Hand-over after the visit to the drives company

The customer sells servo drives under its own brand and wants a small motor to go with them, built by us under contract. It is a compact three-phase AC servo motor with permanent magnets, without gearbox or controller, for belt axes and small robot joints. They expect 20,000 a year. No holding brake is wanted.

**Ratings**
- 0.8 Nm continuous at standstill, 4.2 Nm peak; 590 W at 8,000 rpm.
- Supply from their drive: three-phase, 400 to 480 V. Ambient up to 40 °C.
- Belt pull of 225 N at the middle of the shaft end. Bearings to last 30,000 hours at that pull and a mean 3,000 rpm.

**What it bolts to**
- A 58 mm square flange: 40 j6 pilot, 2.5 mm high; four M5 socket-head screws on a 63 mm circle, put in from the motor's side.
- Shaft end 9 k6, 20 mm long, with a 3 mm key to DIN 6885 and an M3 centre thread.
- One cable for power and feedback, on their nine-pole M15 push-pull plug. The drive puts 7 to 12 V on the data pair, and wants absolute position within a turn at 18 bits and the winding's temperature.

**Limits**
- Body at most 150 mm long behind the mounting face, connector not counted. Nothing more than 65 mm above the shaft's axis. At most 1.5 kg.
- The cable's direction must be settable by hand over at least 270°.
- Machines are hosed near the motor: IP65 for the body, IP54 at the shaft exit.
- A failed position sensor must be changeable without opening the motor's bearings or taking off the connector.
- Shaft and connector arrive protected.

We build it as a motor works does, with machining, grinding, presswork, winding, resin casting and assembly in house. Outside we can call on foundries, forges, moulders, extruders, sheet-metal and sintering shops, platers, and makers of magnets, bearings and electronics.

---

**What the belt and the speed ask**

590 W at 8,000 rpm (838 rad/s) is 0.70 Nm, so the running torque lies just under the 0.8 Nm at standstill. The peak, 4.2 Nm, is five times that. It sizes the shaft and key; the continuous torque sizes the copper and the way out for its heat.

The belt sizes the front bearing. I put the bearing centres 10.5 and 88.5 mm behind the mounting face. 225 N acting 10 mm in front of the face loads the front one with 225 × 98.5 / 78 = 284 N and the rear one with 59 N. A 6000 in front, rated about 4.6 kN, gives (4600/284)³ = 4,250 million turns, or 23,600 hours at 3,000 rpm: too few. A 6001 (12 × 28 × 8, about 5.1 kN) gives 32,000 hours. So the front is a 6001 and the rear a 6000, both sealed, C3, with grease for 150 °C.

The shaft is 42CrMo4. At the step from 9 to 12 mm the belt bends it with 225 × 10 = 2,250 Nmm, which is 31 MPa; the peak torque adds 29 MPa of shear. Tripled for the sharp corner they make about 180 MPa together, easy for quenched and tempered steel, whose fatigue limit is above 400. The key sees 4.2 Nm / 4.5 mm = 930 N on about 11 × 1.3 mm of flank, or 65 MPa; C45 yields above 300.

**Nine teeth in a 50 mm bore**

A one-piece stator ring would have to be wound through the slot openings, which are 1.5 mm wide at the bore. A needle hardly passes, and its path stays empty of copper. I make nine separate teeth, wind each from outside and close them into a ring with a tongue and groove at every joint. The price is nine joints in the yoke and a fixture to close them.

Each tooth is 126 sheets of 0.35 mm electrical steel, 44.1 mm high, interlocked in the die. A PBT cap at each end and two folded liners insulate it. The liners are polyester film between aramid papers, 0.2 mm thick, and close round the wound coil, so two layers part neighbouring phases. A coil has 96 turns of 0.335 mm wire and 2.25 ohm. Three in series make a phase.

At 1.5 A the copper turns 3 × 1.5² × 6.75 = 46 W into heat when cold, and about 65 W at 130 °C. That has to reach the flange, so the stator is shrunk into an aluminium housing and potted in heat-conducting epoxy. The fit has 0.06 mm of interference. Aluminium outgrows steel by 50 × 11.4e-6 × 90 = 0.05 mm at 110 °C, which leaves 0.01 mm at nominal sizes. An H6 bore alone may take 0.016 mm, so more interference must be worked out before release; the resin holds the stator as well. A 2.5 mm pin in the housing runs in a groove in one tooth's back and sets the angle.

The nine coils have 18 ends, which is 360,000 joints a year. A four-layer ring board drops over 18 terminal pins, is soldered, and joins the coils in series and star. A Pt1000 in a closed double sleeve is potted between two coil ends, and its leads go to the encoder.

**The rotor**

Six poles against nine teeth cog every 20°. Two rows of magnets set 10° apart cancel most of that. I punch the core with its pole pattern turned 5° against the keying tab and turn the rear pack over, so one die makes both rows. The shells are N38UH, glued on and bound with 0.25 mm of glass tape. At 8,000 rpm a 4.1 g magnet pulls with 0.0041 × 0.0132 × 838² = 38 N. Six of them put 36 N of hoop force in 5.5 mm² of tape, about 7 MPa. The rotor is 29.1 mm across in a 30 mm bore, a gap of 0.45 mm. Brass plates at both ends are drilled for balance.

**Housing and bearings**

A die-cast housing with its own flange would save a joint. But 1° of draft over 82.5 mm is 1.4 mm a side, and the wall at the corner channels has only 2.0 mm. I use an extruded 6063 tube, sawn and bored, between a die-cast A380 flange and rear shield. The channels clear plain M5 heads by about 0.2 mm, but knurled ones (8.72 mm) by 0.07, less than paint and the extrusion's tolerance can take. They must be widened and the tie holes moved. Four M4 × 90 tie screws stand 14° round from the mounting holes. At 1.8 Nm each pulls with about 2.2 kN, so friction between the faces holds some 30 Nm against the 4.2 Nm peak.

The small gap needs good alignment. Both seats of the housing are therefore bored in one chucking, and the flange's face, pilot and bearing seat are likewise turned in one. The front bearing is held between a shoulder and a circlip, with a picked shim to take out end play. The rear one slides, since housing and shaft grow differently, and a wave washer loads it with 40 N. An O-ring in its seat stops the outer ring creeping.

**Keeping water out, and letting the encoder out**

O-rings seal both spigots and the connector's foot. A die-cast cover behind the shield carries the connector on a pad. Its 1 mm gasket is squeezed to 0.8 mm by a metal stop, and also closes the tie screws' holes.

If the cover had a closed rear, the connector's leads would have to be plugged in while the cover hangs on them, and a new encoder would mean taking off cover and connector. So the cover is open behind, with a sunk lid on its own gasket. The encoder is a bought 18-bit single-turn unit, 36 mm across, that comes out through this opening. One M4 screw clamps it on the shaft, and a spring plate with two screws keeps its body from turning.

The connector is a bought angled swivel receptacle. Its 0.5 mm² phase leads make a loop under the pad, as slack for swivelling and plugging in. The keyed phase plug meets the ring board's header through a window in the shield. Earth goes to a lug on the shield's bare metal, by a lead that follows the cover's wall round the encoder; cover, connector and lid are bonded by their bare seats and screws.

**Order of assembly**

Teeth are capped, lined, wound and closed into a ring; the board is soldered on. The stator drops into the hot housing and is potted round a mandrel that draws out to the front. The rotor gets both bearings and the flange, and goes in from the front in a fixture. The rear bearing, 26 mm, passes the resin's 26.9 mm opening. Then come shield, tie screws, and the cover with its connector. The phase plug, earth lug, encoder and signal plugs follow through the open rear, then the lid. Polyethylene caps go on shaft and connector.

**Check against the brief**

- Standstill torque 0.8 Nm: to be tested. I estimate 0.85 Nm hot at 1.5 A.
- Peak 4.2 Nm: shaft, key and clamping hold it; the stator's fit when hot stays open. The torque itself, estimated at 7.7 A, is to be tested.
- 590 W at 8,000 rpm on 400 V, at 40 °C ambient: to be tested. The estimated back-EMF is 307 V.
- 225 N for 30,000 hours at 3,000 rpm: met for fatigue by calculation, 32,000 hours, if the 6001 bought is rated at least 5.0 kN; the grease's life is to be tested. At a steady 8,000 rpm it would be only 12,000.
- Face, pilot (40 × 2.5 mm) and shaft end (9 × 20 mm): met. Screws: open until the channels are widened. The M5 screws want a ball-ended key, since the corner channels get shallower at the cover.
- Length: met, 133.5 of 150 mm. Height above the axis: met, 55 of 65 mm. Mass: met, about 1.3 of 1.5 kg by adding up the pieces.
- One cable, 18 bits, winding temperature: met by the bought encoder and connector; their drive's data protocol must still be asked for.
- Cable direction: met, 300° against 270°.
- IP65 body: to be tested. IP54 at the shaft: to be tested, and the weakest seal, since only the bearing's own lips close it. The recess in the pilot is there for an optional shaft seal, which isn't drawn yet and must go in if the test fails.
- Sensor change: by taking off the lid, but open: the spring plate's corners pass the cover's ledge by 0.08 mm, less than a casting's tolerance, so the ledge must be cut back. The earth lug stays screwed down, since its lead runs round the encoder's side. Straight across behind the encoder the lead would be shorter, but the lug would have to be unscrewed at every change, and forgotten afterwards it would leave a 480 V motor without its earth lead. The lead clears a corner of the encoder's spring plate by only 0.5 mm, so it must be seen to lie along the cover's wall before a new encoder goes in. A clip must be added there to hold it.
- Shaft and connector protected: met, by the two caps.
- 20,000 a year: castings, mouldings and stampings suit it, but it isn't shown: cycle times, above all for 180,000 coils, and cost must be worked out.

Two trade-offs remain. A potted stator can't be rewound, so a burnt coil costs the stator and its housing. And the wall between tie hole and corner channel is only 0.9 mm, which asks for straight drilling, to be proved from both ends before release.

design.py (build123d, millimetres) builds the pieces and their assembly, and ends with product, the parts list, where each made piece names the folder of its shop programs. Its other words: bodies: what moves as one, the first standing still; joins: how the copies of a body hold; joints: a tree, each at 0 in the pose drawn; holds_by: the pair that keeps a setting, or hand, or load; loose: taken away before the rest moves; flexible: thin and springy; stops: copies that meet at the end of a range; cables: drawn only; order: each copy with the way it comes from, and how far; show: about six seconds of the product at work; stands: false if it is held, hung or bolted down; mounted: what a wall, door or bench holds; set: formed after fitting; carries: the load of its use; yearly: how many are made in a year; spec: the ratings, loads, sizes and flows of such a product; drives: what moves each axis; tools: tool points with their payload. Part 1 of 2:

FILE: design.py
"""Compact AC servo motor: 58 mm flange, 0.8 Nm at standstill, 8000 rpm, keyed shaft, one swivelling connector.

Pieces on the motor's axis are built along z, which counts rearward from the flange face, with y up.
The connector is built on its pad, with z up and the barrel along y.
"""
import math
from functools import cache

from build123d import *


# Outline
SIDE = 58
HALF = SIDE / 2
LENGTH = 133.5
FLANGE_T = 6.5
HOUSING_END = 89
SHIELD_END = 97
EDGE_R = 1.2
HOUSING_CHANNEL = (17.4, 18.1, 4.2)  # half the flat, the channel's root, its radius; clears the 8.5 head of an ISO 4762 M5
COVER_CHANNEL = (19.5, 20.2, 1.5)
LEAD_IN = 0.5
OUTER_DRAFT = 1.8
INNER_DRAFT = 3.2
CAST_R, LEAST_CAST_R = 0.8, 0.5

FLANGE_R = 3
PILOT_D, PILOT_H = 40, 2.5
PILOT_RELIEF = (0.8, 0.2)  # undercut at the pilot's root, width and depth, so that the face seats on a sharp-edged bore
RECESS_D, RECESS_Z, RECESS_R = 35, 0.5, 1.2
MOUNT_PCD, MOUNT_D = 63, 5.5
TIE_PCD, TIE_ANGLE = 57, 59
TIE_D, TIE_HOLE = 4, 4.3
TIE_L = 90
TIE_SINK_D, TIE_SINK = 7.6, 4.6
FRONT_BEARING = (12, 28, 8)  # 6001-2RS: bore, outside, width
FRONT_BEARING_Z = 6.5
FRONT_SEAT_D = FRONT_BEARING[1] - 0.01  # M6: with the k5 journal it leaves the C3 bearing its running clearance
SHIM = (27.9, 22, 0.3)  # DIN 988: outside, bore, thickness, which is picked to leave the ring no end play
CIRCLIP_T, CIRCLIP_GROOVE_D, CIRCLIP_GROOVE_W = 1.2, 29.4, 1.3  # DIN 472 28 x 1.2
CIRCLIP_B, CIRCLIP_LUG, CIRCLIP_EYE, CIRCLIP_GAP = 2.9, 4.8, 2, 5.4
CIRCLIP_ANGLE, CIRCLIP_Z = 170, FRONT_BEARING_Z - SHIM[2] - CIRCLIP_T
FRONT_BOSS_D, FRONT_BOSS_END, FRONT_BOSS_HOLE = 33.5, 16.5, 24
FRONT_POCKET_D, FRONT_POCKET_Z = 44, 3.5
RIB_T, RIBS = 1.6, 4

# Inside both bearings: thickness of inner and outer ring, lip seals, balls
RACE, SEAL_SUNK, SEAL_T = (2.1, 2.9), 0.3, 0.6
BALLS, BALL_D, BALL_SHIFT = 8, 4.5, (RACE[1] - RACE[0]) / 2

# Spigots of flange and shield, each with an O-ring
FRONT_BORE, STATOR_BORE = 49, 50
SHOULDER_RELIEF = (1, 0.15)  # width and depth, so that the stack seats past the tool's nose radius
SPIGOT_L, SPIGOT_PLAY = 5, 0.03
CORD, GROOVE_W, GROOVE_DEPTH, GROOVE_LAND = 1.5, 2, 1.2, 1.5
FRONT_ORING, REAR_ORING, PAD_ORING, SWIVEL_ORING = 46.5, 47.5, 18, 17.5

# Rear shield
SHIELD_FRONT = HOUSING_END - SPIGOT_L
REAR_BEARING = (10, 26, 8)  # 6000-2RS
REAR_BEARING_Z = 84.5
REAR_SEAT_PLAY = 0.01
SEAT_CORD, SEAT_GROOVE_W, SEAT_GROOVE_D = 1, 1.4, 27.6  # an O-ring in the seat lets the ring slide, but not creep round
SEAT_GROOVE_Z = REAR_BEARING_Z + REAR_BEARING[2] / 2
WAVE_OD, WAVE_ID, WAVE_T = 25.6, 21.4, 0.3
WAVE_H, WAVE_FREE = 1.4, 2.5  # fitted and free: 36 N/mm give 40 N
WAVE_DRAWN = WAVE_H + 0.3  # drawn into both its seats
REAR_SEAT_END = REAR_BEARING_Z + REAR_BEARING[2] + WAVE_H
REAR_BOSS_D, REAR_BOSS_HOLE = 30.6, 19
REAR_POCKET_D = 45
WEB_FRONT, WEB_REAR = 94, 96.5
RIM_D, RIM_INNER, RIM_END = 47, 43.5, 99.3
POST_D, POST_FRONT = 6.2, 90
ENCODER_SCREW_R, ENCODER_SCREW_ANGLES = 20.5, (0, 180)
EARTH_R, EARTH_ANGLE = 20.9, 254  # outside the encoder, so that a key reaches it
WINDOW_R, WINDOW_W, WINDOW_WAIST = 18.8, 5.9, 95.5
PHASE_WINDOW, SENSOR_WINDOW, WINDOW_FUNNEL = 36, 6, 8  # degrees between the ends' centres, and more at the mouth; the header has nearly 8 degrees to spare each way

# Encoder cover
GASKET_T, GASKET_GAP, GASKET_HOLE = 1, 0.8, 3.2  # the gap is left when the cover's step meets the shield's rim
GASKET_BORE = RIM_D + 0.2
COVER_FRONT = SHIELD_END + GASKET_GAP
COVER_WALL, COVER_END_R = 2.5, 1
COVER_OUTER_DRAFT, COVER_INNER_DRAFT = 0.8, 1.7
COVER_PCD, COVER_ANGLE = 57, 31.5
COVER_SCREW_D, COVER_SCREW_L, COVER_HOLE = 3, 30, 3.4
COVER_SINK_D, COVER_SINK = 6, 11.5
SERRATED_WASHER = (5.5, 3.2, 0.45)  # outside, bore, thickness
BAY, LOBE_R = 11.4, 2.2  # half the room between two lobes
COVER_PILOT_D, COVER_PILOT_L = RIM_D + 0.06, RIM_END - COVER_FRONT
PAD, PAD_R, PAD_H, PAD_Z, PAD_DRAFT = 25.6, 2.5, 5, 111.5, 2.2
PAD_TOP = HALF + PAD_H
PAD_HOLE, PAD_HOLE_DRAFT = 16, 3.6
PAD_PITCH, SMALL_SCREW_D = 20.4, 2.5

# Lid, sunk in the cover's rear face: encoder, plugs and earth are fitted through its opening
LID_T, LID_SINK, LID_RIM, LID_PLAY = 2, 1.7, 1.4, 0.5
LID_Z = LENGTH - LID_SINK - LID_T
LID_RECESS = (LENGTH - COVER_FRONT) * math.tan(math.radians(COVER_OUTER_DRAFT)) + LID_RIM
LID_PCD, LID_SCREW_L = 53.2, 8
LEDGE_W, LEDGE_T, LID_GASKET_W = 2, 2, 3
LEDGE_Z = LID_Z - GASKET_GAP

# Blind tapped holes: size, pitch, full thread, drilled depth
COVER_TAP = (3, 0.5, 5.4, 6.3)
LID_TAP = (3, 0.5, 7, 8)
PAD_TAP = (2.5, 0.45, 5.8, 6.6)
ENCODER_TAP = (2.5, 0.45, 6.5, 7.3)
EARTH_TAP = (3, 0.5, 5.4, 6.3)
SHAFT_TAP = (3, 0.5, 9, 11)  # DIN 332 D centre thread
STUB_TAP = (4, 0.7, 8, 10)
TAP_DRILL = {2.5: 2.05, 3: 2.5, 4: 3.3}
DRILL_POINT = 140

# Stator: nine wound teeth
TEETH = 9
TOOTH_PITCH = 360 / TEETH
FIRST_TOOTH = 90 + TOOTH_PITCH / 2
SHEET_T, SHEETS = 0.35, 126  # the die adds or drops sheets to hold each pack's height within 0.2
INTERLOCK_D, INTERLOCK_H, INTERLOCK_GRIP = 1.4, 0.2, 0.02  # half-sheared pegs, by which the die locks each sheet to the next
STACK = SHEET_T * SHEETS
STACK_FRONT = 25.5
STACK_END = STACK_FRONT + STACK
STATOR_D, STATOR_INNER = STATOR_BORE + 0.06, 30  # a shrink fit that is still tight with the housing at 110 C
TOOTH_W, SHOE_W, SHOE_Y, YOKE_Y = 5.6, 8.8, 15.7, 20.8
TONGUE, PUNCH_R = 0.45, 0.3
TOOTH_INTERLOCKS = [(0, 17), (0, 20.6)]
STATOR_PIN_D, STATOR_PIN_L, STATOR_PIN_Z = 2.5, 5, STACK_END - 4  # ISO 2338, in the housing's underside: it clocks the stator within 0.2 degrees
STATOR_PIN_HOLE = STATOR_PIN_D - 0.02
BACK_GROOVE_W, BACK_GROOVE_Y = STATOR_PIN_D + 0.1, HALF - STATOR_PIN_L - 0.1
PEG_D, PEG_HOLE, PEG_L = 1.15, 1.2, 2
PEGS = [(side * 2.1, 22.8) for side in (-1, 1)]
LINER_T, LINER_OVER, LINER_LAP = 0.2, 2, 1.7  # it laps both caps, and itself outside the coil
LINER_L, LINER_GAP, LINER_PLAY = STACK + 2 * LINER_OVER, 0.08, 0.02  # the gap is to the next tooth's liner
COIL_X, COIL_IN, COIL_OUT, COIL_EASE = TOOTH_W / 2 + LINER_T, SHOE_Y + LINER_T, YOKE_Y - LINER_T, 0.3
SADDLE_R = 1
SADDLE_H = LINER_OVER + SADDLE_R
CAP_BORE, CAP_INNER_W, CAP_INNER_H = STATOR_INNER + 0.1, 9.6, 5.6
CAP_OUTER_W, CAP_OUTER_T, CAP_OUTER_H = 12.6, 1, 8
CAP_BLOCK_W, CAP_BLOCK_Y, CAP_BLOCK_H = 7, 23.7, 5.2
CAP_DRAFT = 0.55
TERMINAL_D, TERMINAL_SUNK = 0.8, 3  # the pin holds in the cap by its knurled foot, drawn plain
TERMINALS = [(side * 2.2, 22.6) for side in (1, -1)]  # the coil's start and finish
WIRE_D, WRAP_Z, WRAP_H, SOLDER_PLAY, NOTCH_W = 0.34, CAP_BLOCK_H + 0.2, 1.2, 0.04, 1.1
BOARD_D, BOARD_INNER, BOARD_T = 48.8, 28, 1.6
BOARD_Z = STACK_END + CAP_OUTER_H
BOARD_TOP = BOARD_Z + BOARD_T
BOARD_HOLE, PIN_STAND = 1.1, 1  # the pins' tips lie under 2.2 of resin, 3.8 from the shield
TERMINAL_FOOT = STACK_END + CAP_BLOCK_H - TERMINAL_SUNK
POTTING_FRONT, POTTING_END, MANDREL_DRAFT = 17.2, 82.4, 0.5
POTTING_LIP = 0.5  # resin over the board's inner edge; the rear bearing still passes
SENSOR_ANGLE, SENSOR_R, SENSOR_D, SENSOR_NOTCH = 290, 20.5, 3, 3.6  # its sleeve stays 2.7 from the board's copper
SENSOR_TIP, SENSOR_END = STACK_END + 4.5, RIM_END + 0.5

# Keyed sockets: poles, pitch, pin, width, depth
PHASE_SOCKET, SIGNAL_SOCKET = (3, 3.96, 1.1, 11.6, 4.4), (2, 2, 0.6, 6, 4.4)
HEADER_ANGLE, HEADER_R, HEADER_END, HEADER_HOLE, HEADER_LEAD = 90, 18.55, 95.5, 1.3, 0.25
SOCKET_WALL, SOCKET_CORNER, PLUG_IN, PLUG_OUT, PLUG_GRIP = 0.7, 1.2, 5, 3, 0.04
HEADER_TAIL = 0.5  # under the board, clear of the coils' end turns
PIN_FOOT, PIN_ENGAGED, CRIMP_WALL = BOARD_Z - HEADER_TAIL, 4, 0.25
PHASE_SHROUD = 1.5  # the plug's housing stands past its live contacts: over 3 through air to encoder and shield

# Shaft: the end is 9 k6 x 20 with a DIN 6885 keyway
END_D, END_L = 9.005, 20
KEY_B, KEY_L, KEY_DEPTH, KEY_Z = 3, 14, 1.8, -10
KEYWAY_B = KEY_B - 0.02  # P9
KEY_ANGLE = 5
JOURNAL_GRIP = 0.005  # k5
NECK_D, COLLAR_D, COLLAR_L = 15, 18, 3
CORE_BORE, CORE_GRIP = 15, 0.04  # on a straight knurl, drawn plain
CORE_KEY_W, CORE_KEY_Y = 2.4, 6.7  # a tab in the core's bore
CORE_KEYWAY_W, CORE_KEYWAY_Y = CORE_KEY_W + 0.05, CORE_KEY_Y - 0.1
REAR_NECK_D, STUB_D = 13, 7.98
STUB_FRONT, STUB_END = 94, 102
SHAFT_CHAMFER, CENTRE_SINK = 0.4, 0.6

# Rotor: six poles
POLES, MAGNET_ROWS = 6, 2
SKEW = 360 / math.lcm(POLES, TEETH) / MAGNET_ROWS  # half a cogging period: the poles stand half of it off the tab, and the rear pack is turned over
CORE_D, MAGNET_D, ROTOR_D = 24.2, 28.6, 29.1
MAGNET_ARC, MAGNET_L, GLUE = 50, 21.8, 0.03  # shorter than a pack, so that the plates bear on the core
CORE_INTERLOCK_R = 9.8
CORE_RIB_W, CORE_RIB_H = 1.9, 0.6
PLATE_D, PLATE_T = 28, 2
CORE_SEAT_FRONT, CORE_SEAT_END = STACK_FRONT - PLATE_T, STACK_END + PLATE_T + 1.5

# Encoder
ENCODER_D, ENCODER_NOSE_D, ENCODER_WALL = 36, 32, 1.5
ENCODER_FRONT, ENCODER_STEP, ENCODER_END = 100.8, 108, 124
HUB_D, HUB_FRONT, HUB_END = 12, 97, 116
DISC_D, DISC_Z, DISC_T = 30, 110.5, 1
SOCKET_OUT, SOCKET_ANGLES = 12, (0, 280)  # data, temperature
SOCKET_Z = ENCODER_END + SIGNAL_SOCKET[-1] / 2

# The encoder's spring plate, four leaves 12.5 long: 1.5 N/mm along the axis (230 MPa at 0.5), 50 N/mm across it, over 300 Nm/rad about it
SPRING_T, SPRING_HALF, LEAF_W, LEAF_ROOT = 0.25, 15, 1, 1
SPRING_FRAME, SPRING_BORE, SPRING_BAR = 21, HUB_D + 2, 3.5
SPRING_FOOT_D, SPRING_TAB = 5.6, (4, 3.4)

# Earth lug and its washer
LUG_T, LUG_D, LUG_HOLE, LUG_REACH, LUG_BARREL, LUG_H = 0.6, 5.6, 3.2, 5.5, 2.8, 6
LUG_ANGLE = 348
LOCK_WASHER = (5.6, 3.1, 1)  # DIN 7980 M3, pressed flat from 2 high: outside, bore, thickness

# Connector: an angled nine-pole push-pull receptacle of size M15
SWIVEL, SWIVEL_RANGE = 15, 300
BASE_T, BASE_BLOCK, BASE_H, BASE_D, SCALLOP_D = 3.2, 5.4, 8.4, 26, 5.4
BARREL_D, BARREL_H, BARREL_L = 18.8, 11.2, 33
NOSE_D, NOSE_TOP_D, NOSE_BREAK = 24.6, 23, 15.5
CREST_W, CREST_H = 7, 20.7
CHEEK_D, CHEEK_H, CHEEK_SLOPE = 20, 16, (3, -4.5)
SKIRT_H, SKIRT_R = 11, 1
GRIP_L, GRIP_W, GRIP_H, GRIP_AT = 8, 1.6, 0.8, (10.1, -1.5)
ARROW_R, ARROW_H = 1.8, 0.4
LOCK_Y, LOCK_D = -8.4, 4.8
MOUTH_D, MOUTH_END, MOUTH_BORE = 17.4, 43, 15
SWIVEL_D, SWIVEL_BORE, NECK_Z, STOP_H = 20, 14.8, 3, 1
SNAP_Z, SNAP_WIRE = 4.3, 1
SLEEVE_D, SLEEVE_BORE, SLEEVE_L = 14.8, 13.2, 8.4
INSERT_Y, INSERT_L = 24, 11
PIN_D, PIN_L = 1, 18
PIN_CIRCLE, POWER_ANGLES = 4.6, (150, 110, 70, 30)  # PE, U, V, W
CLIP_T, CLIP_L, CLIP_ARC, CLIP_PRESS = 0.3, 3, 26, 0.15
SIGNAL_PINS = [(-2.2, -0.6), (2.2, -0.6), (0, -0.6), (-1.3, -3.2), (1.3, -3.2)]  # data pair, spare, brake pair

# Transport caps
CAP_GRIP, CAP_WALL = 0.25, 1  # the grip is twice the moulding's scatter
SHAFT_CAP_D, SHAFT_CAP_L = 11.8, 22
SHAFT_CAP_Z, BRIM_D, BRIM_T = -0.2, 16, 1.6
RIDGE_W, RIDGE_H, RIDGE_L = 4.8, 7.9, 18.6
RIDGE_TIP, RIDGE_TIP_R, RIDGE_R = 19.6, 2, 0.8
FLUTES, FLUTE_H = 40, 0.12
DUST_CAP_D, DUST_CAP_L, DUST_CAP_R = 19.5, 16, 2
PE_DRAFT = 0.6

UP = (Align.CENTER, Align.CENTER, Align.MIN)
DOWN = (Align.CENTER, Align.CENTER, Align.MAX)


def tan(degrees):
    return math.tan(math.radians(degrees))


def polar(radius, degrees):
    return radius * math.cos(math.radians(degrees)), radius * math.sin(math.radians(degrees))


def four(pcd, degrees):
    return [polar(pcd / 2, degrees + 90 * k) for k in range(4)]


def level(z):
    return Plane.XY.offset(z)


MOUNTS, TIES, COVER_SCREWS = four(MOUNT_PCD, 45), four(TIE_PCD, TIE_ANGLE), four(COVER_PCD, COVER_ANGLE)
PAD_SCREWS = four(PAD_PITCH * math.sqrt(2), 45)
ENCODER_SCREWS = [polar(ENCODER_SCREW_R, a) for a in ENCODER_SCREW_ANGLES]
EARTH = polar(EARTH_R, EARTH_ANGLE)
LID_SCREWS = four(LID_PCD, TIE_ANGLE)
POWER_PINS = [polar(PIN_CIRCLE, a) for a in POWER_ANGLES]
CORE_INTERLOCKS = [polar(CORE_INTERLOCK_R, 120 * k - SKEW / 2) for k in range(3)]
PAD_PLANE = Plane(origin=(0, PAD_TOP, PAD_Z), x_dir=(-1, 0, 0), z_dir=(0, 1, 0))
STATOR_PIN_PLACE = Pos(0, -HALF, STATOR_PIN_Z) * Rot(-90, 0, 0)
TOOTH_PLACES = [Rot(0, 0, FIRST_TOOTH - 90 + TOOTH_PITCH * k) for k in range(TEETH)]


def half_section(points):
    """A closed outline of (radius, z), to be revolved about z."""
    with BuildSketch(Plane.XZ) as section:
        Polygon(*points, align=None)
    return section.sketch


def cross_section(channel, inset=0.0):
    """The body's outline: a square with a flared channel along each corner."""
    flat, root, root_r = channel
    quarter = [Vector(HALF - inset, flat - inset), Vector(root - inset, root - inset), Vector(flat - inset, HALF - inset)]
    with BuildSketch() as section:
        Polygon(*[p.rotate(Axis.Z, 90 * k) for k in range(4) for p in quarter], align=None)
        fillet([v for v in section.vertices() if abs(abs(v.X) - abs(v.Y)) < 0.01], root_r + inset)
        fillet([v for v in section.vertices() if max(abs(v.X), abs(v.Y)) > HALF - inset - 0.01], EDGE_R)
    return section.sketch


def spigot(bore, root, way):
    """The outline of a spigot from its root to its tip, with the O-ring's groove and a lead-in."""
    r, floor = (bore - SPIGOT_PLAY) / 2, bore / 2 - GROOVE_DEPTH
    steps = [(r, 0), (r, GROOVE_LAND), (floor, GROOVE_LAND), (floor, GROOVE_LAND + GROOVE_W), (r, GROOVE_LAND + GROOVE_W), (r, SPIGOT_L - LEAD_IN), (r - LEAD_IN, SPIGOT_L)]
    return [(radius, root + way * along) for radius, along in steps]


def tapped_hole(tap):
    """A blind tapped hole below z = 0, with the drill's point."""
    d, _, thread, drilled = tap
    core = TAP_DRILL[d] / 2
    with BuildPart() as hole:
        revolve(half_section([(0, 0), (d / 2, 0), (d / 2, -thread), (core, -thread), (core, -drilled), (0, -drilled - core / tan(DRILL_POINT / 2))]), Axis.Z)
    return hole.part


# ---------------------------------------------------------------- housing pieces

def flange_pocket():
    """The cored room between bearing boss and spigot, with its ribs."""
    depth = FRONT_BOSS_END - FRONT_POCKET_Z
    lean = (FLANGE_T + SPIGOT_L - FRONT_POCKET_Z) * tan(INNER_DRAFT)
    outer, inner = FRONT_POCKET_D / 2 - lean, FRONT_BOSS_D / 2 + depth * tan(OUTER_DRAFT)
    over = depth + 1
    with BuildPart() as pocket:
        revolve(half_section([(inner, FRONT_POCKET_Z), (outer, FRONT_POCKET_Z), (outer + over * tan(INNER_DRAFT), FRONT_POCKET_Z + over), (inner - over * tan(OUTER_DRAFT), FRONT_POCKET_Z + over)]), Axis.Z)
        with BuildSketch(level(FLANGE_T + SPIGOT_L - 1.5)):
            with PolarLocations((inner + outer) / 2, RIBS, 45):
                Rectangle(10, RIB_T)
        extrude(amount=-depth, taper=-INNER_DRAFT, mode=Mode.SUBTRACT)
        fillet([e for e in pocket.edges() if e.bounding_box().min.Z < FRONT_POCKET_Z + 0.01], CAST_R)
    return pocket.part


def pilot():
    """The pilot's outline from its end to the face, with a lead-in and the undercut."""
    r, (wide, deep) = PILOT_D / 2, PILOT_RELIEF
    return [(r - LEAD_IN, -PILOT_H), (r, LEAD_IN - PILOT_H), (r, -wide), (r - deep, -wide / 2), (r - deep, 0)]


def make_front_flange():
    seat, seat_end = FRONT_SEAT_D / 2, FRONT_BEARING_Z + FRONT_BEARING[2]
    between = (FRONT_BOSS_D + FRONT_POCKET_D) / 4
    with BuildPart() as flange:
        with BuildSketch():
            RectangleRounded(SIDE, SIDE, FLANGE_R)
        extrude(amount=FLANGE_T, taper=OUTER_DRAFT)
        revolve(half_section([(0, -PILOT_H), *pilot(), (0, 0)]), Axis.Z)
        revolve(half_section([(0, FLANGE_T), *spigot(FRONT_BORE, FLANGE_T, 1), (between, FLANGE_T + SPIGOT_L), (between, FRONT_BOSS_END), (0, FRONT_BOSS_END)]), Axis.Z)
        add(flange_pocket(), mode=Mode.SUBTRACT)
        # recess for the optional shaft seal, circlip groove and bearing seat
        revolve(half_section([
            (0, -PILOT_H), (RECESS_D / 2 + 0.3, -PILOT_H), (RECESS_D / 2, 0.3 - PILOT_H), (RECESS_D / 2, RECESS_Z),
            (seat + LEAD_IN, RECESS_Z), (seat, RECESS_Z + LEAD_IN), (seat, CIRCLIP_Z), (CIRCLIP_GROOVE_D / 2, CIRCLIP_Z),
            (CIRCLIP_GROOVE_D / 2, CIRCLIP_Z + CIRCLIP_GROOVE_W), (seat, CIRCLIP_Z + CIRCLIP_GROOVE_W), (seat, seat_end),
            (FRONT_BOSS_HOLE / 2, seat_end), (FRONT_BOSS_HOLE / 2, FRONT_BOSS_END), (0, FRONT_BOSS_END)]), Axis.Z, mode=Mode.SUBTRACT)
        fillet([e for e in flange.edges().filter_by(GeomType.CIRCLE) if abs(e.radius - RECESS_D / 2) + abs(e.arc_center.Z - RECESS_Z) < 0.01], RECESS_R)
        with Locations(*MOUNTS):
            Cylinder(MOUNT_D / 2, FLANGE_T, align=UP, mode=Mode.SUBTRACT)
        with Locations(*TIES):
            Cylinder(TIE_HOLE / 2, FLANGE_T, align=UP, mode=Mode.SUBTRACT)
            Cylinder(TIE_SINK_D / 2, TIE_SINK, align=UP, mode=Mode.SUBTRACT)
    return flange.part


def housing_bore():
    """From the rear: the stator's seat, its shoulder, and the flange's seat; both mouths lead an O-ring in at 27 degrees."""
    rear, front = STATOR_BORE / 2, FRONT_BORE / 2
    return [(rear + LEAD_IN, HOUSING_END), (rear, HOUSING_END - 2 * LEAD_IN), (rear, STACK_FRONT), (front, STACK_FRONT), (front, FLANGE_T + 2 * LEAD_IN), (front + LEAD_IN, FLANGE_T)]


def make_housing():
    with BuildPart() as housing:
        with BuildSketch(level(FLANGE_T)):
            add(cross_section(HOUSING_CHANNEL))
            with Locations(*TIES):
                Circle(TIE_HOLE / 2, mode=Mode.SUBTRACT)
        extrude(amount=HOUSING_END - FLANGE_T)
        revolve(half_section([(0, HOUSING_END), *housing_bore(), (0, FLANGE_T)]), Axis.Z, mode=Mode.SUBTRACT)
        with Locations((0, 0, STACK_FRONT)):
            Cylinder(STATOR_BORE / 2 + SHOULDER_RELIEF[1], SHOULDER_RELIEF[0], align=UP, mode=Mode.SUBTRACT)
        with Locations(STATOR_PIN_PLACE):
            Cylinder(STATOR_PIN_HOLE / 2, STATOR_PIN_L, align=UP, mode=Mode.SUBTRACT)
    return housing.part


def shield_ramp():
    """The shield's outside, whose channels rise from the housing's to the cover's."""
    with BuildPart() as ramp:
        with BuildSketch(level(HOUSING_END)):
            add(cross_section(HOUSING_CHANNEL, (SHIELD_END - HOUSING_END) * tan(OUTER_DRAFT)))
        with BuildSketch(level(SHIELD_END)):
            add(cross_section(COVER_CHANNEL))
        loft(ruled=True)
    return ramp.part


def shield_pocket():
    """The cored room round the bearing boss, with posts for the encoder's and the earth's screws."""
    depth = WEB_FRONT - SHIELD_FRONT
    inner, outer = REAR_BOSS_D / 2, REAR_POCKET_D / 2
    with BuildPart() as pocket:
        revolve(half_section([(inner - tan(OUTER_DRAFT), SHIELD_FRONT - 1), (outer + tan(INNER_DRAFT), SHIELD_FRONT - 1), (outer - depth * tan(INNER_DRAFT), WEB_FRONT), (inner + depth * tan(OUTER_DRAFT), WEB_FRONT)]), Axis.Z)
        with BuildSketch(level(POST_FRONT)):
            for angle in (*ENCODER_SCREW_ANGLES, EARTH_ANGLE):
                with PolarLocations((inner + outer) / 2, 1, angle):
                    Rectangle(12, POST_D - 1)
        extrude(amount=depth / 2, taper=-INNER_DRAFT, mode=Mode.SUBTRACT)
        fillet([e for e in pocket.edges() if e.bounding_box().max.Z > WEB_FRONT - 0.01], CAST_R)
    return pocket.part


def shield_tray():
    """The cored room inside the rear rim, with the encoder's two bosses and the earth's."""
    with BuildPart() as tray:
        with BuildSketch(level(WEB_REAR)):
            Circle(RIM_INNER / 2)
        extrude(amount=RIM_END - WEB_REAR + 1, taper=-2 * INNER_DRAFT)
        with Locations(*[(x, y, WEB_REAR) for x, y in (*ENCODER_SCREWS, EARTH)]):
            Cone(POST_D / 2 + 0.1, POST_D / 2 - 0.3, RIM_END - WEB_REAR + 1, align=UP, mode=Mode.SUBTRACT)
        fillet([e for e in tray.edges() if e.bounding_box().min.Z < WEB_REAR + 0.01], LEAST_CAST_R)
    return tray.part


def shield_windows():
    """Curved windows for the phase header and for the sensor's plug, funnelled from the front."""
    mouth, end = WEB_FRONT - 1, RIM_END + 1
    with BuildPart() as windows:
        for middle, arc in ((HEADER_ANGLE, PHASE_WINDOW), (SENSOR_ANGLE, SENSOR_WINDOW)):
            for z, flare in ((mouth, WINDOW_FUNNEL), (WINDOW_WAIST, 0), (end, 0)):
                with BuildSketch(level(z)):
                    with BuildLine(mode=Mode.PRIVATE) as path:
                        CenterArc((0, 0), WINDOW_R, middle - (arc + flare) / 2, arc + flare)
                    SlotArc(path.edge(), WINDOW_W + 2 * abs(z - WINDOW_WAIST) * tan(INNER_DRAFT))
            loft(ruled=True)
    return windows.part


def shield_bore():
    """From the front: the sliding bearing's seat, the wave washer's shoulder and the shaft's hole."""
    seat = (REAR_BEARING[1] + REAR_SEAT_PLAY) / 2
    return [(seat + LEAD_IN, SHIELD_FRONT), (seat, SHIELD_FRONT + LEAD_IN), (seat, REAR_SEAT_END), (REAR_BOSS_HOLE / 2, REAR_SEAT_END), (REAR_BOSS_HOLE / 2, WEB_REAR + 1)]


def make_rear_shield():
    with BuildPart() as shield:
        add(shield_ramp())
        revolve(half_section([(0, HOUSING_END), *spigot(STATOR_BORE, HOUSING_END, -1), (0, SHIELD_FRONT)]), Axis.Z)
        revolve(half_section([(0, SHIELD_END), (RIM_D / 2, SHIELD_END), (RIM_D / 2, RIM_END - 0.3), (RIM_D / 2 - 0.3, RIM_END), (0, RIM_END)]), Axis.Z)
        for room in (shield_pocket(), shield_tray(), shield_windows()):
            add(room, mode=Mode.SUBTRACT)
        revolve(half_section([(0, SHIELD_FRONT), *shield_bore(), (0, WEB_REAR + 1)]), Axis.Z, mode=Mode.SUBTRACT)
        with Locations((0, 0, SEAT_GROOVE_Z)):
            Cylinder(SEAT_GROOVE_D / 2, SEAT_GROOVE_W, mode=Mode.SUBTRACT)
        with Locations(*[(x, y, HOUSING_END) for x, y in TIES]):
            Cylinder(TIE_D / 2, SHIELD_END - HOUSING_END, align=UP, mode=Mode.SUBTRACT)
        with Locations(*[(x, y, SHIELD_END) for x, y in COVER_SCREWS]):
            add(tapped_hole(COVER_TAP), mode=Mode.SUBTRACT)
        with Locations(*[(x, y, RIM_END) for x, y in ENCODER_SCREWS]):
            add(tapped_hole(ENCODER_TAP), mode=Mode.SUBTRACT)
        with Locations((*EARTH, RIM_END)):
            add(tapped_hole(EARTH_TAP), mode=Mode.SUBTRACT)
    return shield.part


def cover_inside(inset=0.0):
    """The cover's inner outline: an even wall, with four lobes for its screws and four that press the gasket on the tie screws' holes."""
    wall, root, bay = (size - inset for size in (HALF - COVER_WALL, COVER_CHANNEL[1] - COVER_WALL, BAY))
    quarter = [Vector(wall, bay), Vector(root, bay), Vector(root, root), Vector(bay, root), Vector(bay, wall)]
    with BuildSketch() as outline:
        Polygon(*[p.rotate(Axis.Z, 90 * k) for k in range(4) for p in quarter], align=None)
        fillet(outline.vertices(), LOBE_R)
    return outline.sketch


def cover_room(stock=0.0):
    """The cover's inside, and the opening through the lid's ledge."""
    with BuildPart() as room:
        for z in (COVER_FRONT - stock, LEDGE_Z - LEDGE_T):
            with BuildSketch(level(z)):
                add(cover_inside((z - COVER_FRONT) * tan(COVER_INNER_DRAFT)))
        loft(ruled=True)
        fillet(room.edges().group_by(Axis.Z)[-1], LEAST_CAST_R)
        for z in (LEDGE_Z - LEDGE_T, LEDGE_Z):
            with BuildSketch(level(z)):
                add(cover_inside(LEDGE_W - (LEDGE_Z - z) * tan(2 * INNER_DRAFT)))
        loft(ruled=True)
    return room.part


def lid_recess():
    """The lid lies on the lobes; its gasket lies a step lower, on the ledge."""
    with BuildPart() as recess:
        for z in (LID_Z, LENGTH):
            with BuildSketch(level(z)):
                add(cross_section(COVER_CHANNEL, LID_RECESS + (LENGTH - z) * tan(INNER_DRAFT)))
        loft(ruled=True)
        for z, play in ((LEDGE_Z, 0.15), (LID_Z, 0.25)):
            with BuildSketch(level(z)):
                add(cover_inside(-play))
        loft(ruled=True)
        fillet(recess.edges().group_by(Axis.Z)[0], LEAST_CAST_R)
    return recess.part


def cover_body(stock=0.0):
    """The cover's outside, with the connector's pad."""
    with BuildPart() as body:
        for z in (COVER_FRONT - stock, LENGTH):
            with BuildSketch(level(z)):
                add(cross_section(COVER_CHANNEL, (z - COVER_FRONT) * tan(COVER_OUTER_DRAFT)))
        loft(ruled=True)
        fillet(body.edges().group_by(Axis.Z)[-1], COVER_END_R)
        depth = PAD_H + 1
        foot = PAD + 2 * depth * tan(PAD_DRAFT)
        with BuildSketch(PAD_PLANE.offset(-depth)):
            RectangleRounded(foot, foot, PAD_R + 0.2)
        extrude(amount=depth + stock, taper=PAD_DRAFT)
    return body.part


def pad_hole():
    """The leads' way through the pad."""
    depth = PAD_H + COVER_WALL + 2
    with BuildPart() as hole:
        with Locations(PAD_PLANE.offset(-depth)):
            Cone(PAD_HOLE / 2 - depth * tan(PAD_HOLE_DRAFT), PAD_HOLE / 2 + tan(PAD_HOLE_DRAFT), depth + 1, align=UP)
    return hole.part


def make_encoder_cover():
    with BuildPart() as cover:
        add(cover_body())
        for room in (cover_room(), lid_recess(), pad_hole()):
            add(room, mode=Mode.SUBTRACT)
        with Locations((0, 0, COVER_FRONT)):
            Cylinder(COVER_PILOT_D / 2, COVER_PILOT_L, align=UP, mode=Mode.SUBTRACT)
        with Locations(*[(x, y, LENGTH) for x, y in COVER_SCREWS]):
            Cylinder(COVER_HOLE / 2, LENGTH - COVER_FRONT, align=DOWN, mode=Mode.SUBTRACT)
            Cylinder(COVER_SINK_D / 2, COVER_SINK, align=DOWN, mode=Mode.SUBTRACT)
        with Locations(*[(x, y, LID_Z) for x, y in LID_SCREWS]):
            add(tapped_hole(LID_TAP), mode=Mode.SUBTRACT)
        with Locations(PAD_PLANE):
            with Locations(*PAD_SCREWS):
                add(tapped_hole(PAD_TAP), mode=Mode.SUBTRACT)
    return cover.part


def make_cover_gasket():
    with BuildPart() as gasket:
        with BuildSketch():
            add(cross_section(COVER_CHANNEL))
            Circle(GASKET_BORE / 2, mode=Mode.SUBTRACT)
            with Locations(*COVER_SCREWS):
                Circle(GASKET_HOLE / 2, mode=Mode.SUBTRACT)
        extrude(amount=GASKET_T)
    return gasket.part


def lid_outline():
    return cross_section(COVER_CHANNEL, LID_RECESS + LID_PLAY)


def make_encoder_lid():
    with BuildPart() as lid:
        with BuildSketch():
            add(lid_outline())
            with Locations(*LID_SCREWS):
                Circle(COVER_HOLE / 2, mode=Mode.SUBTRACT)
        extrude(amount=LID_T)
    return lid.part


def make_lid_gasket():
    with BuildPart() as gasket:
        with BuildSketch():
            add(cover_inside())
            add(cover_inside(LID_GASKET_W), mode=Mode.SUBTRACT)
        extrude(amount=GASKET_T)
    return gasket.part


# ---------------------------------------------------------------- stator

def tooth_outline():
    """One tooth along y: shoe, shank and its share of the yoke, with a tongue at one end, a groove at the other, and the stator pin's groove in its back."""
    root, back = YOKE_Y / math.cos(math.radians(TOOTH_PITCH / 2)), STATOR_D / 2
    joint = [Vector(0, root), Vector(TONGUE, (root + back) / 2), Vector(0, back)]
    right, left = ([p.rotate(Axis.Z, side * TOOTH_PITCH / 2) for p in joint] for side in (-1, 1))
    tip = math.sqrt((STATOR_INNER / 2) ** 2 - (SHOE_W / 2) ** 2)
    flank = [(SHOE_W / 2, tip), (SHOE_W / 2, SHOE_Y), (TOOTH_W / 2, SHOE_Y), (TOOTH_W / 2, YOKE_Y)]
    with BuildSketch() as tooth:
        with BuildLine():
            Polyline(*flank, *right)
            ThreePointArc(right[-1], (0, back), left[-1])
            Polyline(*[(-x, y) for x, y in flank], *left)
            ThreePointArc((-SHOE_W / 2, tip), (0, STATOR_INNER / 2), flank[0])
        make_face()
        with Locations((0, BACK_GROOVE_Y)):
            Rectangle(BACK_GROOVE_W, BACK_GROOVE_W, align=(Align.CENTER, Align.MIN), mode=Mode.SUBTRACT)
        fillet([v for v in tooth.vertices() if abs(v.X) < SHOE_W / 2 + 0.01], PUNCH_R)
    return tooth.sketch


def lamination(face, interlocks, last):
    """A sheet with a peg above each pit. The last of a pack is pierced there, so that it parts from the next pack and ends flat."""
    with BuildPart() as sheet:
        extrude(face, amount=SHEET_T, dir=(0, 0, 1))
        with Locations(*interlocks):
            if not last:
                Cylinder((INTERLOCK_D + INTERLOCK_GRIP) / 2, SHEET_T + INTERLOCK_H, align=UP)
            Cylinder(INTERLOCK_D / 2, SHEET_T if last else INTERLOCK_H, align=UP, mode=Mode.SUBTRACT)
    return sheet.part


def tooth_face():
    with BuildSketch() as face:
        add(tooth_outline())
        with Locations(*PEGS):
            Circle(PEG_HOLE / 2, mode=Mode.SUBTRACT)
    return face.sketch


def make_tooth_lamination():
    return lamination(tooth_face(), TOOTH_INTERLOCKS, last=False)


def make_tooth_end_lamination():
    return lamination(tooth_face(), TOOTH_INTERLOCKS, last=True)


@cache
def make_tooth_cap():
    """Saddle and walls go on flush from the tooth's faces, so that the liner laps them."""
    with BuildPart() as cap:
        with BuildSketch(Plane.XZ.offset(0.1 - SHOE_Y)) as saddle:
            Rectangle(TOOTH_W, SADDLE_H, align=(Align.CENTER, Align.MIN))
            fillet(saddle.vertices().group_by(Axis.Y)[-1], SADDLE_R)
        extrude(amount=SHOE_Y - YOKE_Y - 0.4)
        for z in (0, CAP_INNER_H):
            lean = z * tan(CAP_DRAFT)
            with BuildSketch(level(z)):
                for width, y in ((CAP_INNER_W, SHOE_Y), (TOOTH_W - 2 * LINER_T, COIL_IN)):
                    with Locations((0, y - lean)):
                        Rectangle(width - 2 * lean, 2, align=(Align.CENTER, Align.MAX))
                Circle(CAP_BORE / 2 + lean, mode=Mode.SUBTRACT)
        loft(ruled=True)
        with BuildSketch():
            with Locations((0, YOKE_Y)):
                RectangleRounded(CAP_OUTER_W, CAP_OUTER_T, 0.3, align=(Align.CENTER, Align.MIN))
        extrude(amount=CAP_OUTER_H, taper=CAP_DRAFT)
        # the block that carries the terminal pins, and a groove to each for the wire
        with BuildSketch():
            with Locations((0, CAP_BLOCK_Y)):
                RectangleRounded(CAP_BLOCK_W, CAP_BLOCK_Y - YOKE_Y - 0.2, 0.6, align=(Align.CENTER, Align.MAX))
        extrude(amount=CAP_BLOCK_H, taper=CAP_DRAFT)
        with Locations(*[(x, y, CAP_BLOCK_H) for x, y in TERMINALS]):
            Box(NOTCH_W, 4 * CAP_OUTER_T, CAP_OUTER_H, align=UP, mode=Mode.SUBTRACT)
            Cylinder(TERMINAL_D / 2, TERMINAL_SUNK, align=DOWN, mode=Mode.SUBTRACT)
        with Locations(*PEGS):
            Cylinder(PEG_D / 2, PEG_L, align=DOWN)
        chamfer(cap.edges().group_by(Axis.Z)[0], 0.2)
    return cap.part


def beside_slot(y, off=0.0):
    """The point at y that lies off from the slot's middle plane, toward the tooth."""
    return Vector(y * tan(TOOTH_PITCH / 2) - off / math.cos(math.radians(TOOTH_PITCH / 2)), y)


def liner_line(depth):
    """The liner at that depth under its outer face: lip, shoe leg, back, yoke leg, and the flap that closes over the lip."""
    flap = LINER_GAP / 2 + depth
    lip, up = flap + LINER_T + LINER_PLAY, Vector(0, 1).rotate(Axis.Z, -TOOTH_PITCH / 2)
    shoe, yoke, back = SHOE_Y + depth, YOKE_Y - depth, TOOTH_W / 2 + depth
    start = beside_slot(SHOE_Y)
    square = up.rotate(Axis.Z, 90)
    return [start + up * LINER_LAP + square * lip, beside_slot(shoe, lip), Vector(back, shoe), Vector(back, yoke), beside_slot(yoke, flap), start + square * flap]


def make_slot_liner():
    """As it is folded shut round the wound coil: two layers part each two phases."""
    outer, inner = liner_line(0), liner_line(LINER_T)
    with BuildPart() as liner:
        with BuildSketch():
            with BuildLine():
                FilletPolyline(*outer, radius=2 * LINER_T)
                FilletPolyline(*inner, radius=LINER_T)
                Line(outer[0], inner[0])
                Line(outer[-1], inner[-1])
            make_face()
        extrude(amount=LINER_L / 2, both=True)
    return liner.part


def winding():
    """The bundle of turns round a tooth whose stack is centred on z = 0; it fills the liner."""
    lip, *corners, _ = liner_line(LINER_T)
    with BuildPart() as bundle:
        with BuildSketch() as section:
            Polygon(beside_slot(lip.Y + COIL_EASE, LINER_GAP / 2 + LINER_T), lip, *corners, align=None)
            chamfer([v for v in section.vertices() if min(v.Y - COIL_IN, COIL_OUT - v.Y) < 0.01], COIL_EASE)
        with BuildLine(Plane.XZ.offset(-COIL_IN)):
            end = STACK / 2 + SADDLE_H
            FilletPolyline((COIL_X, 0), (COIL_X, end), (-COIL_X, end), (-COIL_X, 0), radius=SADDLE_R)
        sweep()
        mirror(about=Plane.XY)
    return bundle.part


def coil_ends():
    """The coil's start and finish, led through the cap's grooves and wrapped three times round a terminal pin."""
    with BuildPart() as ends:
        for x, y in TERMINALS:
            with Locations((x, y, STACK / 2 + WRAP_Z)):
                Cylinder(TERMINAL_D / 2 + WIRE_D, WRAP_H, align=UP)
            with BuildSketch(Plane((x, COIL_OUT - 0.5, STACK / 2 + WRAP_Z + WIRE_D), z_dir=(0, 1, 0))):
                Circle(WIRE_D / 2)
            extrude(amount=y - COIL_OUT + 0.5)
    return ends.part


def make_coil():  # the turns are drawn as one bundle
    with BuildPart() as coil:
        add(winding())
        add(coil_ends())
        with Locations(*[(x, y, STACK / 2 + WRAP_Z) for x, y in TERMINALS]):
            Cylinder((TERMINAL_D + SOLDER_PLAY) / 2, WRAP_H, align=UP, mode=Mode.SUBTRACT)
    return coil.part


def socket_pins(socket):
    poles, pitch, *_ = socket
    return [(0, pitch * ((poles - 1) / 2 - k)) for k in range(poles)]


def header_place(z=BOARD_TOP):
    return Rot(0, 0, HEADER_ANGLE) * Pos(HEADER_R, 0, z)


def pin_places(socket, place):
    return [place * Pos(*pin) for pin in socket_pins(socket)]


def coil_holes():
    """Start and finish of each coil, tooth by tooth."""
    return [[(place * Pos(*terminal)).position for terminal in TERMINALS] for place in TOOTH_PLACES]


def header_holes():
    return [place.position for place in pin_places(PHASE_SOCKET, header_place(0))]


def board_outline():
    """A ring with a notch, in which the sensor stands clear of the board."""
    with BuildSketch() as outline:
        Circle(BOARD_D / 2)
        Circle(BOARD_INNER / 2, mode=Mode.SUBTRACT)
        with PolarLocations(BOARD_D / 2, 1, SENSOR_ANGLE):
            SlotCenterToCenter(BOARD_D - 2 * SENSOR_R, SENSOR_NOTCH, mode=Mode.SUBTRACT)
    return outline.sketch


def make_ring_board():
    with BuildPart() as board:
        with BuildSketch():
            add(board_outline())
            with Locations(*[hole for pair in coil_holes() for hole in pair]):
                Circle(BOARD_HOLE / 2, mode=Mode.SUBTRACT)
            with Locations(*header_holes()):
                Circle(HEADER_HOLE / 2, mode=Mode.SUBTRACT)
        extrude(amount=BOARD_T)
    return board.part


def plug_nose(width, depth):
    """The outline in which a plug enters its socket: one cut corner keys it."""
    with BuildSketch() as nose:
        Rectangle(depth - 2 * SOCKET_WALL, width - 2 * SOCKET_WALL)
        chamfer(nose.vertices().group_by(Axis.X)[-1].sort_by(Axis.Y)[-1], 0.8)
    return nose.sketch


def make_phase_header():
    *_, pin, width, depth = PHASE_SOCKET
    high = HEADER_END - BOARD_TOP
    with BuildPart() as part:
        with BuildSketch():
            RectangleRounded(depth, width, SOCKET_CORNER)
        extrude(amount=high)
        chamfer(part.edges().group_by(Axis.Z)[-1], HEADER_LEAD)
        with Locations(*socket_pins(PHASE_SOCKET)):
            Cylinder(pin / 2, high, align=UP, mode=Mode.SUBTRACT)
        with BuildSketch(level(high)):
            add(plug_nose(width, depth))
        extrude(amount=-PLUG_IN, mode=Mode.SUBTRACT)
    return part.part


def crimp_plug(socket, shroud=0.0):
    *_, pin, width, depth = socket
    with BuildPart() as part:
        with BuildSketch():
            RectangleRounded(depth, width, SOCKET_CORNER)
        extrude(amount=PLUG_OUT + shroud)
        with BuildSketch():
            add(plug_nose(width, depth + PLUG_GRIP))
        extrude(amount=-PLUG_IN)
        with Locations(*[(x, y, -PLUG_IN) for x, y in socket_pins(socket)]):
            Cylinder(pin / 2 + CRIMP_WALL, PLUG_IN + PLUG_OUT + shroud, align=UP, mode=Mode.SUBTRACT)
    return part.part


def round_pin(d, length):
    with BuildPart() as pin:
        Cylinder(d / 2, length, align=UP)
        fillet(pin.edges().group_by(Axis.Z)[-1], d / 4)
    return pin.part


def crimp_socket(socket):
    """A plug's contact: it takes the pin below and the lead above."""
    pin = socket[2]
    with BuildPart() as contact:
        Cylinder(pin / 2 + CRIMP_WALL, PLUG_IN + PLUG_OUT, align=UP)
        Cylinder(pin / 2, PIN_ENGAGED + 0.5, align=UP, mode=Mode.SUBTRACT)
    return contact.part


def make_terminal_pin():
    """Its tip is pointed, to find the ring board's hole."""
    with BuildPart() as pin:
        Cylinder(TERMINAL_D / 2, BOARD_TOP + PIN_STAND - TERMINAL_FOOT, align=UP)
        chamfer(pin.edges().group_by(Axis.Z)[-1], TERMINAL_D / 3)
    return pin.part


def make_phase_pin():
    return round_pin(PHASE_SOCKET[2], HEADER_END - PLUG_IN + PIN_ENGAGED - PIN_FOOT)


def make_phase_crimp():
    return crimp_socket(PHASE_SOCKET)


def make_signal_crimp():
    return crimp_socket(SIGNAL_SOCKET)


def make_phase_plug():
    return crimp_plug(PHASE_SOCKET, PHASE_SHROUD)


def make_signal_plug():
    return crimp_plug(SIGNAL_SOCKET)


def make_temperature_sensor():
    """Its round tip lies between two coil ends; its closed double sleeve guards the leads out of the resin and through the shield's window."""
    inward = WINDOW_R - SENSOR_R
    with BuildPart() as sensor:
        with BuildLine(Plane.XZ):
            FilletPolyline((0, 0), (0, SHIELD_FRONT + 1 - SENSOR_TIP), (inward, WEB_FRONT - 1 - SENSOR_TIP), (inward, SENSOR_END - SENSOR_TIP), radius=4 * SENSOR_D)
        with BuildSketch():
            Circle(SENSOR_D / 2)
        sweep()
        fillet(sensor.edges().group_by(Axis.Z)[0], SENSOR_D / 2 - 0.1)
    return sensor.part


STACK_MIDDLE = Pos(0, 0, STACK_FRONT + STACK / 2)
CAP_PLACES = [Pos(0, 0, STACK_FRONT) * Rot(0, 180, 0), Pos(0, 0, STACK_END)]
LINER_PLACES = [STACK_MIDDLE * Rot(0, turn, 0) for turn in (0, 180)]
TERMINAL_PLACES = [Pos(x, y, TERMINAL_FOOT) for x, y in TERMINALS]
SENSOR_PLACE = Rot(0, 0, SENSOR_ANGLE) * Pos(SENSOR_R, 0, SENSOR_TIP)


def mandrel():
    """The potting's bore from front to rear. It only narrows, and fits the teeth: the mandrel draws out to the front."""
    bore, lip, step = STATOR_INNER / 2, BOARD_INNER / 2 - POTTING_LIP, BOARD_Z - POTTING_LIP
    slope = tan(MANDREL_DRAFT)
    return [(bore + (STACK_FRONT - POTTING_FRONT) * slope, POTTING_FRONT), (bore, STACK_FRONT), (bore, STACK_END), (bore - (step - STACK_END) * slope, step),
            (lip, step), (lip - (POTTING_END - step) * slope, POTTING_END)]

def make_potting():
    """The resin that fills the housing round the wound teeth, cast under vacuum. What soaks in between liners, turns and sheets isn't drawn"""
    in_slot = beside_slot(SHOE_Y).length + 1
    with BuildPart() as wound_tooth:
        with BuildSketch(level(STACK_FRONT)):
            with Locations((0, SHOE_Y)):
                Rectangle(SHOE_W, 2, align=(Align.CENTER, Align.MAX))
        extrude(amount=STACK)
        with BuildSketch(level(STACK_FRONT - LINER_OVER)):
            side = [beside_slot(y, -LINER_PLAY) for y in (SHOE_Y, YOKE_Y)]
            Polygon(*side, *[(-p.X, p.Y) for p in side[::-1]], align=None)
        extrude(amount=LINER_L)
        with Locations(STACK_MIDDLE):
            add(winding())
            add(coil_ends())
        with Locations(*CAP_PLACES):
            add(make_tooth_cap())
        with Locations(*TERMINAL_PLACES):
            add(make_terminal_pin())
    *_, pin, width, depth = PHASE_SOCKET
    with BuildPart() as potting:
        revolve(half_section([
            (STATOR_BORE / 2, POTTING_END), (STATOR_BORE / 2, STACK_END), (in_slot, STACK_END), (in_slot, STACK_FRONT),
            (FRONT_BORE / 2, STACK_FRONT), (FRONT_BORE / 2, POTTING_FRONT), *mandrel()]), Axis.Z)
        with BuildSketch(level(BOARD_Z)):
            add(board_outline())
        extrude(amount=BOARD_T, mode=Mode.SUBTRACT)
        for place in TOOTH_PLACES:
            with Locations(place):
                add(wound_tooth.part, mode=Mode.SUBTRACT)
        with Locations(SENSOR_PLACE):
            add(make_temperature_sensor(), mode=Mode.SUBTRACT)
        with BuildSketch(Plane(header_place())):
            RectangleRounded(depth, width, SOCKET_CORNER)
        extrude(amount=PLUG_IN, mode=Mode.SUBTRACT)
        with Locations(*pin_places(PHASE_SOCKET, header_place(PIN_FOOT))):
            Cylinder(pin / 2, BOARD_T, align=UP, mode=Mode.SUBTRACT)
    return potting.part.solids().sort_by(SortBy.VOLUME)[-1]


# ---------------------------------------------------------------- rotor

def shaft_steps():
    """Each diameter with the station at which it ends, from the output end rearward."""
    return [(END_D, 0), (FRONT_BEARING[0] + JOURNAL_GRIP, FRONT_BEARING_Z + FRONT_BEARING[2]), (NECK_D, CORE_SEAT_FRONT - COLLAR_L), (COLLAR_D, CORE_SEAT_FRONT),
            (CORE_BORE + CORE_GRIP, CORE_SEAT_END), (REAR_NECK_D, REAR_BEARING_Z), (REAR_BEARING[0] + JOURNAL_GRIP, STUB_FRONT), (STUB_D, STUB_END)]


def make_shaft():
    with BuildPart() as shaft:
        start = -END_L
        for d, end in shaft_steps():
            with Locations((0, 0, start)):
                Cylinder(d / 2, end - start, align=UP)
            start = end
        # a lead-in wherever something is pushed on
        leads = [(END_D, -END_L), (FRONT_BEARING[0] + JOURNAL_GRIP, 0), (CORE_BORE + CORE_GRIP, CORE_SEAT_END), (REAR_BEARING[0] + JOURNAL_GRIP, STUB_FRONT), (STUB_D, STUB_END)]
        chamfer([e for e in shaft.edges().filter_by(GeomType.CIRCLE) if any(abs(2 * e.radius - d) + abs(e.arc_center.Z - z) < 0.01 for d, z in leads)], SHAFT_CHAMFER)
        with BuildSketch(Plane((0, END_D / 2 - KEY_DEPTH, KEY_Z), x_dir=(0, 0, 1), z_dir=(0, 1, 0))):
            SlotOverall(KEY_L, KEYWAY_B)
        extrude(amount=KEY_B, mode=Mode.SUBTRACT)
        # the core's keyway runs out at the seat's rear end
        with BuildSketch(Plane((0, CORE_KEYWAY_Y, CORE_SEAT_END), x_dir=(0, 0, 1), z_dir=(0, 1, 0))):
            SlotCenterToCenter(2 * (CORE_SEAT_END - STACK_FRONT), CORE_KEYWAY_W)
        extrude(amount=CORE_KEYWAY_W, mode=Mode.SUBTRACT)
        # tapped centre holes
        for end, tap in ((Pos(0, 0, -END_L) * Rot(180, 0, 0), SHAFT_TAP), (Pos(0, 0, STUB_END), STUB_TAP)):
            mouth = tap[0] / 2 + CENTRE_SINK
            with Locations(end):
                add(tapped_hole(tap), mode=Mode.SUBTRACT)
                Cone(0, mouth, mouth / tan(30), align=DOWN, mode=Mode.SUBTRACT)
    return shaft.part


def make_key():
    with BuildPart() as key:
        with BuildSketch():
            SlotOverall(KEY_L, KEY_B)
        extrude(amount=KEY_B)
        chamfer(key.edges().group_by(Axis.Z)[0] + key.edges().group_by(Axis.Z)[-1], 0.2)
    return key.part


def core_outline():
    """The rotor's core, with a rib between each two magnets."""
    with BuildSketch() as core:
        Circle(CORE_D / 2)
        with PolarLocations(CORE_D / 2 - 1, POLES, 180 / POLES - SKEW / 2):
            RectangleRounded(2 * (CORE_RIB_H + 1), CORE_RIB_W, PUNCH_R)
    return core.sketch


def core_bore():
    """The bore, with the tab that clocks the pack on the shaft."""
    with BuildSketch() as bore:
        Circle(CORE_BORE / 2)
        with Locations((0, CORE_KEY_Y)):
            RectangleRounded(CORE_KEY_W, CORE_KEY_W, PUNCH_R, align=(Align.CENTER, Align.MIN), mode=Mode.SUBTRACT)
    return bore.sketch


def core_face():
    with BuildSketch() as face:
        add(core_outline())
        add(core_bore(), mode=Mode.SUBTRACT)
    return face.sketch


def make_rotor_lamination():
    return lamination(core_face(), CORE_INTERLOCKS, last=False)


def make_rotor_end_lamination():
    return lamination(core_face(), CORE_INTERLOCKS, last=True)


def make_magnet():
    inner, outer = CORE_D / 2 + GLUE, MAGNET_D / 2
    with BuildPart() as magnet:
        revolve(half_section([(inner, 0), (outer, 0), (outer, MAGNET_L), (inner, MAGNET_L)]).rotate(Axis.Z, -MAGNET_ARC / 2), Axis.Z, MAGNET_ARC)
    return magnet.part


def ring(outer, inner, high):
    with BuildPart() as part:
        with BuildSketch():
            Circle(outer / 2)
            Circle(inner / 2, mode=Mode.SUBTRACT)
        extrude(amount=high)
    return part.part


def make_bandage():
    return ring(ROTOR_D, MAGNET_D, STACK)


def make_balancing_plate():
    return ring(PLATE_D, CORE_BORE, PLATE_T)


# ---------------------------------------------------------------- bearings, seals and fasteners

def raceway(bearing):
    bore, outside, width = bearing
    with BuildPart() as way:
        with Locations((0, 0, width / 2)):
            Torus((bore + outside) / 4 - BALL_SHIFT, BALL_D / 2 + 0.01)
    return way.part


def inner_ring(bearing):
    bore, _, width = bearing
    with BuildPart() as part:
        add(ring(bore + 2 * RACE[0], bore, width))
        chamfer(part.edges().filter_by(GeomType.CIRCLE).group_by(SortBy.RADIUS)[0], 0.3)
        add(raceway(bearing), mode=Mode.SUBTRACT)
    return part.part


def outer_ring(bearing):
    _, outside, width = bearing
    with BuildPart() as part:
        add(ring(outside, outside - 2 * RACE[1], width))
        chamfer(part.edges().filter_by(GeomType.CIRCLE).group_by(SortBy.RADIUS)[-1], 0.3)
        add(raceway(bearing), mode=Mode.SUBTRACT)
    return part.part


def ball_set(bearing):
    """The balls in their cage."""
    bore, outside, width = bearing
    pitch = (bore + outside) / 2 - 2 * BALL_SHIFT
    with BuildPart() as balls:
        with Locations((0, 0, width / 2 - 0.4)):
            add(ring(pitch + 1.6, pitch - 1.6, 0.8))
        with Locations(*[(*polar(pitch / 2, 360 / BALLS * k), width / 2) for k in range(BALLS)]):
            Sphere(BALL_D / 2)
    return balls.part


def lip_seal(bearing):
    bore, outside, _ = bearing
    return ring(outside - 2 * RACE[1], bore + 2 * RACE[0] + 0.06, SEAL_T)


def make_front_inner_ring():
    return inner_ring(FRONT_BEARING)


def make_front_outer_ring():
    return outer_ring(FRONT_BEARING)


def make_front_ball_set():
    return ball_set(FRONT_BEARING)


def make_front_bearing_seal():
    return lip_seal(FRONT_BEARING)


def make_rear_inner_ring():
    return inner_ring(REAR_BEARING)


def make_rear_outer_ring():
    return outer_ring(REAR_BEARING)


def make_rear_ball_set():
    return ball_set(REAR_BEARING)


def make_rear_bearing_seal():
    return lip_seal(REAR_BEARING)


def make_circlip():
    outer = CIRCLIP_GROOVE_D / 2
    reach, across = outer - CIRCLIP_LUG + CIRCLIP_EYE, CIRCLIP_GAP / 2 + CIRCLIP_EYE
    turn = math.asin(across / reach)
    with BuildPart() as clip:
        with BuildSketch() as flat:
            Circle(outer + CIRCLIP_B)
            with Locations((0, -0.2 * CIRCLIP_B)):
                Circle(outer - 0.8 * CIRCLIP_B, mode=Mode.SUBTRACT)  # the ring thins toward its lugs
            with Locations(Rot(0, 0, math.degrees(turn)) * Pos(-CIRCLIP_GAP / 4, -outer)):
                Rectangle(2 * CIRCLIP_EYE + CIRCLIP_GAP / 2, 2 * CIRCLIP_LUG)
            mirror(about=Plane.YZ)
            Circle(outer, mode=Mode.INTERSECT)
            Rectangle(CIRCLIP_GAP, 2 * outer, align=(Align.CENTER, Align.MAX), mode=Mode.SUBTRACT)
            fillet(flat.vertices(), 0.2 * CIRCLIP_B)
            with Locations(*[(side * across, -reach * math.cos(turn)) for side in (-1, 1)]):
                Circle(CIRCLIP_EYE / 2, mode=Mode.SUBTRACT)
        extrude(amount=CIRCLIP_T)
    return clip.part


def make_wave_washer():
    wave = (WAVE_DRAWN - WAVE_T) / 2
    rims = [Edge.make_spline([(*polar(d / 2, a), wave + wave * math.cos(math.radians(3 * a))) for a in range(0, 360, 10)], periodic=True) for d in (WAVE_ID, WAVE_OD)]
    with BuildPart() as washer:
        extrude(Face.make_surface_from_curves(*rims), amount=WAVE_T, dir=(0, 0, 1))
    return washer.part


def make_shim():
    return ring(*SHIM)


def make_oring(bore, cord=CORD):
    with BuildPart() as oring:
        Torus((bore + cord) / 2, cord / 2)
    return oring.part


def make_stator_pin():
    with BuildPart() as pin:
        Cylinder(STATOR_PIN_D / 2, STATOR_PIN_L, align=UP)
        chamfer(pin.edges().filter_by(GeomType.CIRCLE), STATOR_PIN_D / 10)
    return pin.part


SOCKET_HEADS = {2.5: (4.5, 2), 3: (5.5, 2.5), 4: (7, 3)}  # ISO 4762: head and key
BUTTON_HEAD = (5.7, 1.65, 2)  # ISO 7380 M3: across, high, key
